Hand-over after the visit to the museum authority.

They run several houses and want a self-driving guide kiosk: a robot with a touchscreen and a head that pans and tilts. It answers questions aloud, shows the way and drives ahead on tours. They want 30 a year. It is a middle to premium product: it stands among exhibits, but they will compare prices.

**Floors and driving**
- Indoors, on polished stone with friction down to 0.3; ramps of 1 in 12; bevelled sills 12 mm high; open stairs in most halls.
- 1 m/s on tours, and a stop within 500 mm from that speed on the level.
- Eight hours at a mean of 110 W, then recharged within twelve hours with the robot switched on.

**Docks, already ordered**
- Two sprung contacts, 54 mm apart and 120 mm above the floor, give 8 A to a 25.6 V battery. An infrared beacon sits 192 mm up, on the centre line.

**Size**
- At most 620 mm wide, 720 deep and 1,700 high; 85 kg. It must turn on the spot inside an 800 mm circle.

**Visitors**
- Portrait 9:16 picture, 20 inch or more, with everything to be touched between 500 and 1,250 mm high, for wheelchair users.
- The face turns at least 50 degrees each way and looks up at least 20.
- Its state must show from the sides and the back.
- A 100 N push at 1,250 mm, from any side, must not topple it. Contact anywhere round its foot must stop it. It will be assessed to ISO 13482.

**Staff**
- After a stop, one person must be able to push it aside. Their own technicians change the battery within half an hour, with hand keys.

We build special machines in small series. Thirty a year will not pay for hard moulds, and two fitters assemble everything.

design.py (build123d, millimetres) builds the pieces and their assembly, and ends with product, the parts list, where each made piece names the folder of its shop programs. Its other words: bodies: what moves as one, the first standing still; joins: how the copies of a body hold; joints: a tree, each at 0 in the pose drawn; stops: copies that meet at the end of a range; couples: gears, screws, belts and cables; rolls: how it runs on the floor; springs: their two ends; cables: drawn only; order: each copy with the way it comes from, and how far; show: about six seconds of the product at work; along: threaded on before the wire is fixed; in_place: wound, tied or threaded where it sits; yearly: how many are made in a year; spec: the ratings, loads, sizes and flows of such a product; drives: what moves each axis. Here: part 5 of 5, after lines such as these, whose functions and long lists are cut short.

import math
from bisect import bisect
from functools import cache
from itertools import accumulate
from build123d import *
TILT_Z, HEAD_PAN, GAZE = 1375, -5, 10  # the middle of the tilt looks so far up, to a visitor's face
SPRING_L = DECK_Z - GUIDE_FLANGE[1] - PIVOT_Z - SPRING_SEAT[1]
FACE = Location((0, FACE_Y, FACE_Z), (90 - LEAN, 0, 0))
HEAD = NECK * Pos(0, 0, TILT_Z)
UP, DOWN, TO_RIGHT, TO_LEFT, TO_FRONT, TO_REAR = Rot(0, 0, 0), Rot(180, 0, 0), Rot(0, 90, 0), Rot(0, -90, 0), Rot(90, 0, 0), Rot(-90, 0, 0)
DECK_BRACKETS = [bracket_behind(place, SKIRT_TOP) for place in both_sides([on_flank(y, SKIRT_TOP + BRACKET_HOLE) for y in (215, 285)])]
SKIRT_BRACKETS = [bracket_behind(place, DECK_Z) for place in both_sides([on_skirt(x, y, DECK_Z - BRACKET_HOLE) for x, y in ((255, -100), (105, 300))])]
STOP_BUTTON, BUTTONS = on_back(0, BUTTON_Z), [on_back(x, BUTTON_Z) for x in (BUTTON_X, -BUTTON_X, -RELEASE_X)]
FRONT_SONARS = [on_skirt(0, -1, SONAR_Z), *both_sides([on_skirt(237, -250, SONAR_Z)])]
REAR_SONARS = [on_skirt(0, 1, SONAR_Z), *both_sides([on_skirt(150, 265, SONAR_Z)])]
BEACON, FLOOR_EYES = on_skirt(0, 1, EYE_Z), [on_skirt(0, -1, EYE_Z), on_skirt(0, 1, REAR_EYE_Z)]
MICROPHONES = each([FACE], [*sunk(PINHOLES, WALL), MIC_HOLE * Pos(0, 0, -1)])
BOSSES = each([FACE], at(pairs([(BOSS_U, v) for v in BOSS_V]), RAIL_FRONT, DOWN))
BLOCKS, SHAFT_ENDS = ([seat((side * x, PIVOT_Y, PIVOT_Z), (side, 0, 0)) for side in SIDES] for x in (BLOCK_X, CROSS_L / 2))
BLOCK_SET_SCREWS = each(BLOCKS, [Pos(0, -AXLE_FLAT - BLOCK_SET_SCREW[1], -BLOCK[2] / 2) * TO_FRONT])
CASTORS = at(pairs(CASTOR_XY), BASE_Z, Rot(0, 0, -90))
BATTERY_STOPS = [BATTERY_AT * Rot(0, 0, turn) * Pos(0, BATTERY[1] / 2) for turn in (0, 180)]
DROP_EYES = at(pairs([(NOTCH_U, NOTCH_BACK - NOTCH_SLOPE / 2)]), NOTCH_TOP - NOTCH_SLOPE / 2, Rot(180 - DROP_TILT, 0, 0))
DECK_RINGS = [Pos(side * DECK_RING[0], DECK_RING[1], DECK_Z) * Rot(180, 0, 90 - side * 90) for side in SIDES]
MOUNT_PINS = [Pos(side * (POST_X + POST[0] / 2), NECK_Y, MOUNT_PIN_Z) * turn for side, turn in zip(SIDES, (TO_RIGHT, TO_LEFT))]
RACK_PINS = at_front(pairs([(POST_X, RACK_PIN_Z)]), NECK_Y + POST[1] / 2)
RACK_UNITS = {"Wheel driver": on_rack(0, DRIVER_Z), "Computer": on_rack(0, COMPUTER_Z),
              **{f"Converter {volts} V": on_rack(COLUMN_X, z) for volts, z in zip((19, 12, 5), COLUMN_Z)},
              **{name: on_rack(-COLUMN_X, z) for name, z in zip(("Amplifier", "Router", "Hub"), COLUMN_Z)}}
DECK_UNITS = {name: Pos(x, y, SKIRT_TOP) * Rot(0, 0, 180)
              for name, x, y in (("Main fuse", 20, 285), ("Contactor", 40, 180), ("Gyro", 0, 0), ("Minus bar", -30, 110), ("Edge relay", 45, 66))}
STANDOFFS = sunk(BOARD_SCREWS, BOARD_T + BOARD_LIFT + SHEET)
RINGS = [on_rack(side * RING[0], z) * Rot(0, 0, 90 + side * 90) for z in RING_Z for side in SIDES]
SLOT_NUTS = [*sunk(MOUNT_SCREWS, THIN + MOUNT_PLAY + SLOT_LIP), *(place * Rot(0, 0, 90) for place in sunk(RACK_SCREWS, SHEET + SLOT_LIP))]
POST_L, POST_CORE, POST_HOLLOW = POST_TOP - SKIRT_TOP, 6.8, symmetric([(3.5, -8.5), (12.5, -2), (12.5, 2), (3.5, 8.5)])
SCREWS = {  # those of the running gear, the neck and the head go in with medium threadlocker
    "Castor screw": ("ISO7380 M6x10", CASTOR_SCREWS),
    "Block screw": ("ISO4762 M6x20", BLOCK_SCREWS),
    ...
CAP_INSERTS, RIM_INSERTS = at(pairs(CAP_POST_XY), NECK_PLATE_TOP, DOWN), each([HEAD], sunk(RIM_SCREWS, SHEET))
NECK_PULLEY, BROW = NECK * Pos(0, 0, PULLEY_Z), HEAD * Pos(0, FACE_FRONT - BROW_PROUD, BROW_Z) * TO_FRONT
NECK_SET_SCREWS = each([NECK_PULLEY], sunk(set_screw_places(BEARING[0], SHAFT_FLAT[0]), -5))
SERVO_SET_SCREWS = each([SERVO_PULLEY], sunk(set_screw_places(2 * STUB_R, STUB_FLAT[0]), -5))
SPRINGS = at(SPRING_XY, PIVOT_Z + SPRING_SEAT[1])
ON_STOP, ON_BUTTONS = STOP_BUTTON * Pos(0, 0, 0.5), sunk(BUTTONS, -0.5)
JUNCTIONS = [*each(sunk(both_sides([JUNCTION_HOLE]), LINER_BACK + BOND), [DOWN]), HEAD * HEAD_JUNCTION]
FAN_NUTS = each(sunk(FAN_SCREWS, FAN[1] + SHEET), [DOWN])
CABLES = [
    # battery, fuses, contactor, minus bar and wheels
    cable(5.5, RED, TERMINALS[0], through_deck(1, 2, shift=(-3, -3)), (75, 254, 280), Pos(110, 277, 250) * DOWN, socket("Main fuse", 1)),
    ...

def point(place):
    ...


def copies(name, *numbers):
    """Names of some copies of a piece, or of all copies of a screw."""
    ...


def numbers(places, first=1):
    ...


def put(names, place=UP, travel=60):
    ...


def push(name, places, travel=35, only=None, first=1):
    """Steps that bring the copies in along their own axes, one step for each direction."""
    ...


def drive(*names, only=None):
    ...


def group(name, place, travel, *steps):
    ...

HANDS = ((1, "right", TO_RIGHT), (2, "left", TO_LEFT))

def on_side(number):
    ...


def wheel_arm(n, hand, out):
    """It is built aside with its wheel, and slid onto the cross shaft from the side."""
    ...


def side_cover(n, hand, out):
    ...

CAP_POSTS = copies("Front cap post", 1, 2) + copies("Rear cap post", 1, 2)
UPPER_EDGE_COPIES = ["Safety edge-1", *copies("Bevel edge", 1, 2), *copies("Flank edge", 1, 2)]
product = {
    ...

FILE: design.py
    "springs": [{"copy": f"Spring-{n}", "from": [f"{hand} arm", point(place)], "to": ["chassis", point(place * Pos(0, 0, SPRING_L))]} for (n, hand, _), place in zip(HANDS, SPRINGS)],
    "rolls": {"along": [0, -1, 0], "wheels": [*([f"{hand} wheel", f"Tyre-{n}"] for n, hand, _ in HANDS), *([f"castor wheel {n}", f"Castor wheel-{n}"] for n in numbers(CASTORS))]},
    "drives": [
        *({"joint": f"{hand} wheel", "by": [f"Hub motor stator-{n}", f"Hub motor rotor-{n}"], "rated": 5, "peak": 12, "speed": 672, "brake": True} for n, hand, _ in HANDS),
        {"joint": "head pan", "by": ["Servo-1", "Servo horn-1"], "rated": 1.5, "peak": 2.3, "speed": 60},  # the current is limited to what the belt bears
        {"joint": "head tilt", "by": ["Servo-2", "Servo horn-2"], "rated": 2, "peak": 3, "speed": 40},  # the current is limited to 40 N on a finger at the neck
    ],
    # Rails
    #   25.6 V, 40 A fuse: battery > contactor > wheel driver > both hub motors (15 A each, 30 peak), their brakes, encoders and Hall sensors, one lead a wheel;
    #       150 ohm from the power relay charges the driver before the contactor closes; driver and power board each return to the minus bar
    #   25.6 V, 15 A fuse: battery > power board > power relay > three converters (5.1 A at most, 110 W in the mean with the wheels)
    #   charging, 8 A: dock contacts and socket each have their own 10 A fuse, pair of diodes and bleeder, so that neither the battery nor the other inlet makes them live;
    #       with the robot on, a day's 34 Ah are back in 9 hours; the control board reads the contacts' voltage over the link and the battery's gauge over CAN;
    #       a plug in the socket inhibits the wheel driver
    #   stop loop, 25.6 V 0.2 A: the watchdog's relay and the two channels of the stop button hold two relays, whose contacts in series feed the contactor and the servos' relay;
    #       when it drops, all four drives are dead, the driver's torque is off on two channels, both behind those contacts, and the brakes fall in, until the reset button is pressed,
    #       which works only while the contactor's mirror contact shows it open
    #   watchdog, over the link: the control board must retrigger it every 50 ms, and does so only while the computer and the floor sensors answer and no drop sensor sees an edge
    #   quick stop, 25.6 V: safety edges and the scanner's field > edge relay > wheel driver, which brakes with its motors; the relay closes again by itself,
    #       and the control board, which reads it over the link, may meanwhile command only a crawl away from what was touched
    #   brake release, 25.6 V 0.8 A, 2 A fuse: battery or charger > release button > both brakes, ahead of the power button and the stop loop, for as long as it is held
    #   19 V 5 A: computer (45 W), amplifier > two loudspeakers; the computer's USB feeds the scanner, the face display and the depth camera
    #   12 V 10 A: touchscreen, router, control board, which has four fuses: 0.5 A > controller; 1 A > sonars, drop and floor sensors and beacon receiver (RS-485); 2 A > lights and fans;
    #       5 A > link > servos' relay > neck servos with their encoders (bus); the board reads the stop from their voltage, and commands the wheel driver over CAN
    #   3.3 V from the control board: home sensor
    #   5 V 5 A: hub > chest cameras, microphones, gyro
    # It stops in 400 from 1 m/s on a floor with a friction of 0.3, 100 of it before the brakes hold, and in 300 from the 0.5 m/s that it keeps to on a ramp of 1 in 12;
    # the floor sensor in the nose sees a step 540 before the front castors; the drop sensors, which guard the corners in turns of 0.3 m/s at most, 160 before them; the one in the tail 170 behind the rear ones.
    # The scanner and the sonars slow it to 0.05 m/s near anything, at its tail too when it turns; from there it stops 3 after an edge is touched. It reverses at 0.2 m/s at most.
    "cables": CABLES,
    "order": [
        {"put": ["Base plate-1"]}, put(copies("Pillar", 1, 2, 3, 4, 5, 6)), *drive("Pillar screw"),
        *(put([f"Castor {part}-{n}" for part in ("plate", "fork", "wheel")], DOWN) for n in numbers(CASTORS)), *drive("Castor screw"),
        *group("cross shaft", DOWN, 60, ["Cross shaft-1"], *push("Pivot block", BLOCKS, 60), *push("Block set screw", BLOCK_SET_SCREWS, 16)), *drive("Block screw"),
        *(step for hand in HANDS for step in wheel_arm(*hand)),
        *(step for n, _, out in HANDS for step in (put(copies("Shaft washer", n), out, 10), *drive("Shaft screw", only=on_side(n)))),
        put("Toe edge-1", TO_FRONT, 20), *(put(copies("Tail edge", n), out, 20) for n, _, out in HANDS),
        put("Battery tray-1"), put("Battery-1"),
        *(step for n in numbers(BATTERY_STOPS) for step in group(f"battery stop {n}", UP, 120, copies("Battery stop", n), put(copies("Battery pad", n), DOWN, 20))), *drive("Battery screw"),
        put(copies("Square bracket", 9, 10)), *drive("Base bracket screw"),
        put(copies("Spring", 1, 2)),
        *group("deck", UP, 120, ["Deck-1"], put(copies("Grommet", 1, 2, 3, 4, 5, 6)), put(copies("Spring guide", 1, 2), DOWN), *drive("Guide screw"),
               put(copies("Post", 1, 2)), *drive("Post foot screw"), put("Scanner bracket-1", DOWN), *drive("Scanner bracket screw"), put("Laser scanner-1", DOWN, 100), *drive("Scanner screw"),
               put(copies("Square bracket", *numbers(DECK_BRACKETS))), put(copies("Leaning bracket", *numbers(SKIRT_BRACKETS)), DOWN), *drive("Deck bracket screw"),
               put([f"{name}-1" for name in DECK_UNITS]), put(copies("Cable ring", *numbers(DECK_RINGS, len(RINGS) + 1)), DOWN), *drive("Deck unit screw", "Deck ring screw")),
        *drive("Deck screw"),
        put(["Slot liner-1", *copies("Slot spacer", 1, 2)]), put("Ceiling-1"), *drive("Ceiling screw"),
        *(put(name, out, 20) for name, out in zip(UPPER_EDGE_COPIES, (TO_FRONT, TO_RIGHT, TO_LEFT, TO_RIGHT, TO_LEFT))),
        put(copies("Square bracket", 5, 6)), *drive("Ceiling bracket screw"),
        put(copies("Slot nut", *numbers(SLOT_NUTS)), UP, POST_L), *push("Post pin", MOUNT_PINS + RACK_PINS, 40),
        *group("neck plate", UP, 80, ["Neck plate-1"], put(copies("Grommet", 7, 8)), put("Neck housing-1"), put("Pan stop pin-1"), *drive("Neck housing screw"),
               put(["Lower outer ring-1", "Lower inner ring-1"], UP, 70), put("Bearing spacer-1"), put(["Bearing outer ring-1", "Bearing inner ring-1"]), put("Bearing circlip-1"),
               *group("neck shaft", UP, 120, ["Neck shaft-1"], put("Neck-1"), *drive("Neck screw")),
               put("Disc spacer-1", DOWN), put("Stop disc-1", DOWN), put("Neck pulley-1", DOWN), put("Lock nut-1", DOWN), *push("Set screw", NECK_SET_SCREWS, 10),
               put("Home sensor-1", TO_FRONT), *drive("Home sensor screw"),
               *group("pan drive", UP, 60, ["Servo plate-1"], put(["Servo-1", "Servo horn-1"]), *drive("Pan servo screw"), put("Stub shaft-1", DOWN), *drive("Pan horn screw"),
                      put("Servo pulley-1", DOWN), *push("Set screw", SERVO_SET_SCREWS, 10, first=3), put(copies("Stay", 1, 2), DOWN), *drive("Stay screw")),
               {"put": ["Belt-1"], "in_place": "wound"},  # the endless belt is slipped over the pulleys with the servo slid in
               *group("bush plate", DOWN, 30, ["Bush plate-1"], put("Pan bush-1", UP, 15)), *drive("Bush plate screw", "Tension screw"),
               put([*copies("Square bracket", 7, 8), *copies("Leaning bracket", 5, 6)]), *drive("Top bracket screw")),
        *drive("Post head screw"),
        put("Right rail-1", TO_RIGHT), put("Left rail-1", TO_LEFT), *drive("Rail foot screw", "Rail head screw"),
        *(step for n, post in enumerate(CAP_POSTS, 1) for step in group(f"cap post {n}", UP, 30, [post], put(copies("Cap insert", n), DOWN, 15))), *drive("Cap screw"),
        *group("shoulder", UP, 220, ["Shoulder cap-1"], put("Felt ring-1", DOWN)),
        *group("screen", FACE, 220, ["Touchscreen-1", "Touchscreen glass-1"], put("Screen gasket-1", FACE), put("Screen mount-1", FACE * DOWN), *drive("VESA screw")), *drive("Mount screw"),
        *group("speakers", FACE, 100, ["Speaker box-1"], put(copies("Loudspeaker", 1, 2), FACE), *drive("Speaker screw")), *drive("Speaker box screw"),
        *group("electronics", TO_REAR, 100, ["Electronics rack-1"], put(copies("Standoff", *numbers(STANDOFFS)), TO_FRONT),
               put([f"Fan {part}-1" for part in ("frame", "rotor")], DOWN), put([f"Fan {part}-2" for part in ("frame", "rotor")]), *drive("Fan screw"), *push("Fan nut", FAN_NUTS, 12),
               put([*(f"{name}-1" for name in (*RACK_UNITS, "Power board", "Control board")), *copies("Cable ring", *numbers(RINGS))], TO_REAR), *drive("Rack unit screw", "Board screw", "Ring screw")),
        *drive("Rack screw"),
        *group("front skirt", TO_FRONT, 220, ["Front skirt-1"], *push("Sonar", [place * DOWN for place in FRONT_SONARS]), put("Floor sensor-1", FLOOR_EYES[0] * DOWN),
               put(["Right drop holder-1", "Left drop holder-1"], TO_REAR), put(copies("Drop sensor", 1, 2), DROP_EYES[0], 30)),
        *drive("Drop holder screw"),
        *group("rear skirt", TO_REAR, 560, ["Rear skirt-1"], *push("Sonar", [place * DOWN for place in REAR_SONARS], first=4), put("Floor sensor-2", FLOOR_EYES[1] * DOWN), put("Beacon receiver-1", BEACON * DOWN),
               *group("charge block", TO_FRONT, 40, ["Charge block-1"], put([*copies("Charge contact", 1, 2), "Charge socket-1"], TO_REAR),
                      put("Socket nut-1", TO_FRONT, 20), put("Charge plug-1", TO_LEFT, 30),
                      *(put(copies(name, first, first + 1), TO_FRONT, 25)
                        for name, first in (("Contact washer", 1), ("Contact nut", 1), ("Contact lug", 1), ("Contact washer", 3), ("Spring washer", 1), ("Contact nut", 3))))),
        *drive("Rear skirt screw"),
        *(step for n, place in enumerate(BOSSES, 1) for step in group(f"boss {n}", FACE, 20, copies("Panel boss", n), put(copies("Boss insert", n), place, 15))), *drive("Front panel screw"),
        *group("front panel", FACE, 120, ["Front panel-1"], put("Grille-1", FACE), put("Chest insert-1", FACE * DOWN),
               put(["Colour camera-1", "Thermal camera-1"], FACE * DOWN), *drive("Camera screw"), *push("Microphone", [place * DOWN for place in MICROPHONES], 8)),
        *(step for hand in HANDS for step in side_cover(*hand)),
        put("Yoke-1"), *drive("Yoke screw"), put(["Servo-2", "Servo horn-2"], HEAD * TO_LEFT, 20), *drive("Tilt servo screw"), put("Tilt bush-1", HEAD * TO_LEFT),
        *group("face", HEAD * TO_FRONT, 100, ["Head carrier-1"], put(["Face display-1", "Depth camera-1"], HEAD * TO_FRONT), *drive("Display screw"), put("Light junction-3", JUNCTIONS[2], 10)),
        put("Stub shaft-2", HEAD * TO_LEFT), *drive("Tilt horn screw", "Stub screw", "Tilt stop screw"), put("Tilt stop nut-1", HEAD * TO_RIGHT, 12),
        *group("head rim", HEAD * TO_FRONT, 100, ["Head rim-1"], *push("Rim insert", RIM_INSERTS, 10), put("Brow-1", BROW), put("Visor-1", BROW), put("Brow window-1", BROW)), *drive("Rim screw"),
        {"group": "head shell", "steps": [{"put": ["Head shell-1"]}, put("Head light-1", HEAD * TO_REAR, 100)]},
        {"put": ["@head shell"], "path": [point(Rot(0, 0, HEAD_PAN) * Pos(0, 92, 0)), [0, 0, 220]]}, *push("Head shell screw", SCREWS["Head shell screw"][1], 150),
        *group("stop housing", TO_REAR, 100, ["Stop housing-1"], put(["Stop button-1", "Stop button head-1"], ON_STOP), put("Stop button nut-1", ON_STOP * DOWN), put("Stop button contacts-1", ON_STOP * DOWN),
               put("Power button-1", BUTTONS[0]), put("Reset button-1", BUTTONS[1]), put("Release button-1", BUTTONS[2]), *push("Button nut", [place * DOWN for place in BUTTONS], 26)),
        *drive("Stop housing screw"), put("Rear door-1", TO_REAR, 100), *drive("Door screw"),
    ],
    "show": [
        {"light": True, "move": {"head pan": -45, "head tilt": -22}, "seconds": 1},
        {"move": {"head pan": 55, "head tilt": -12}, "seconds": 1.8},
        {"move": {"head pan": 5, "head tilt": 5}, "seconds": 1},
        {"move": {"roll": 700, "head tilt": -10}, "seconds": 1.8},
        {"move": {"head pan": -30, "head tilt": -20}, "seconds": 0.8},
    ],
    "spec": {"size": [554, 651, 1513], "grams": 70000,
             "volts": 25.6, "watts": 110, "run_hours": 8},
}
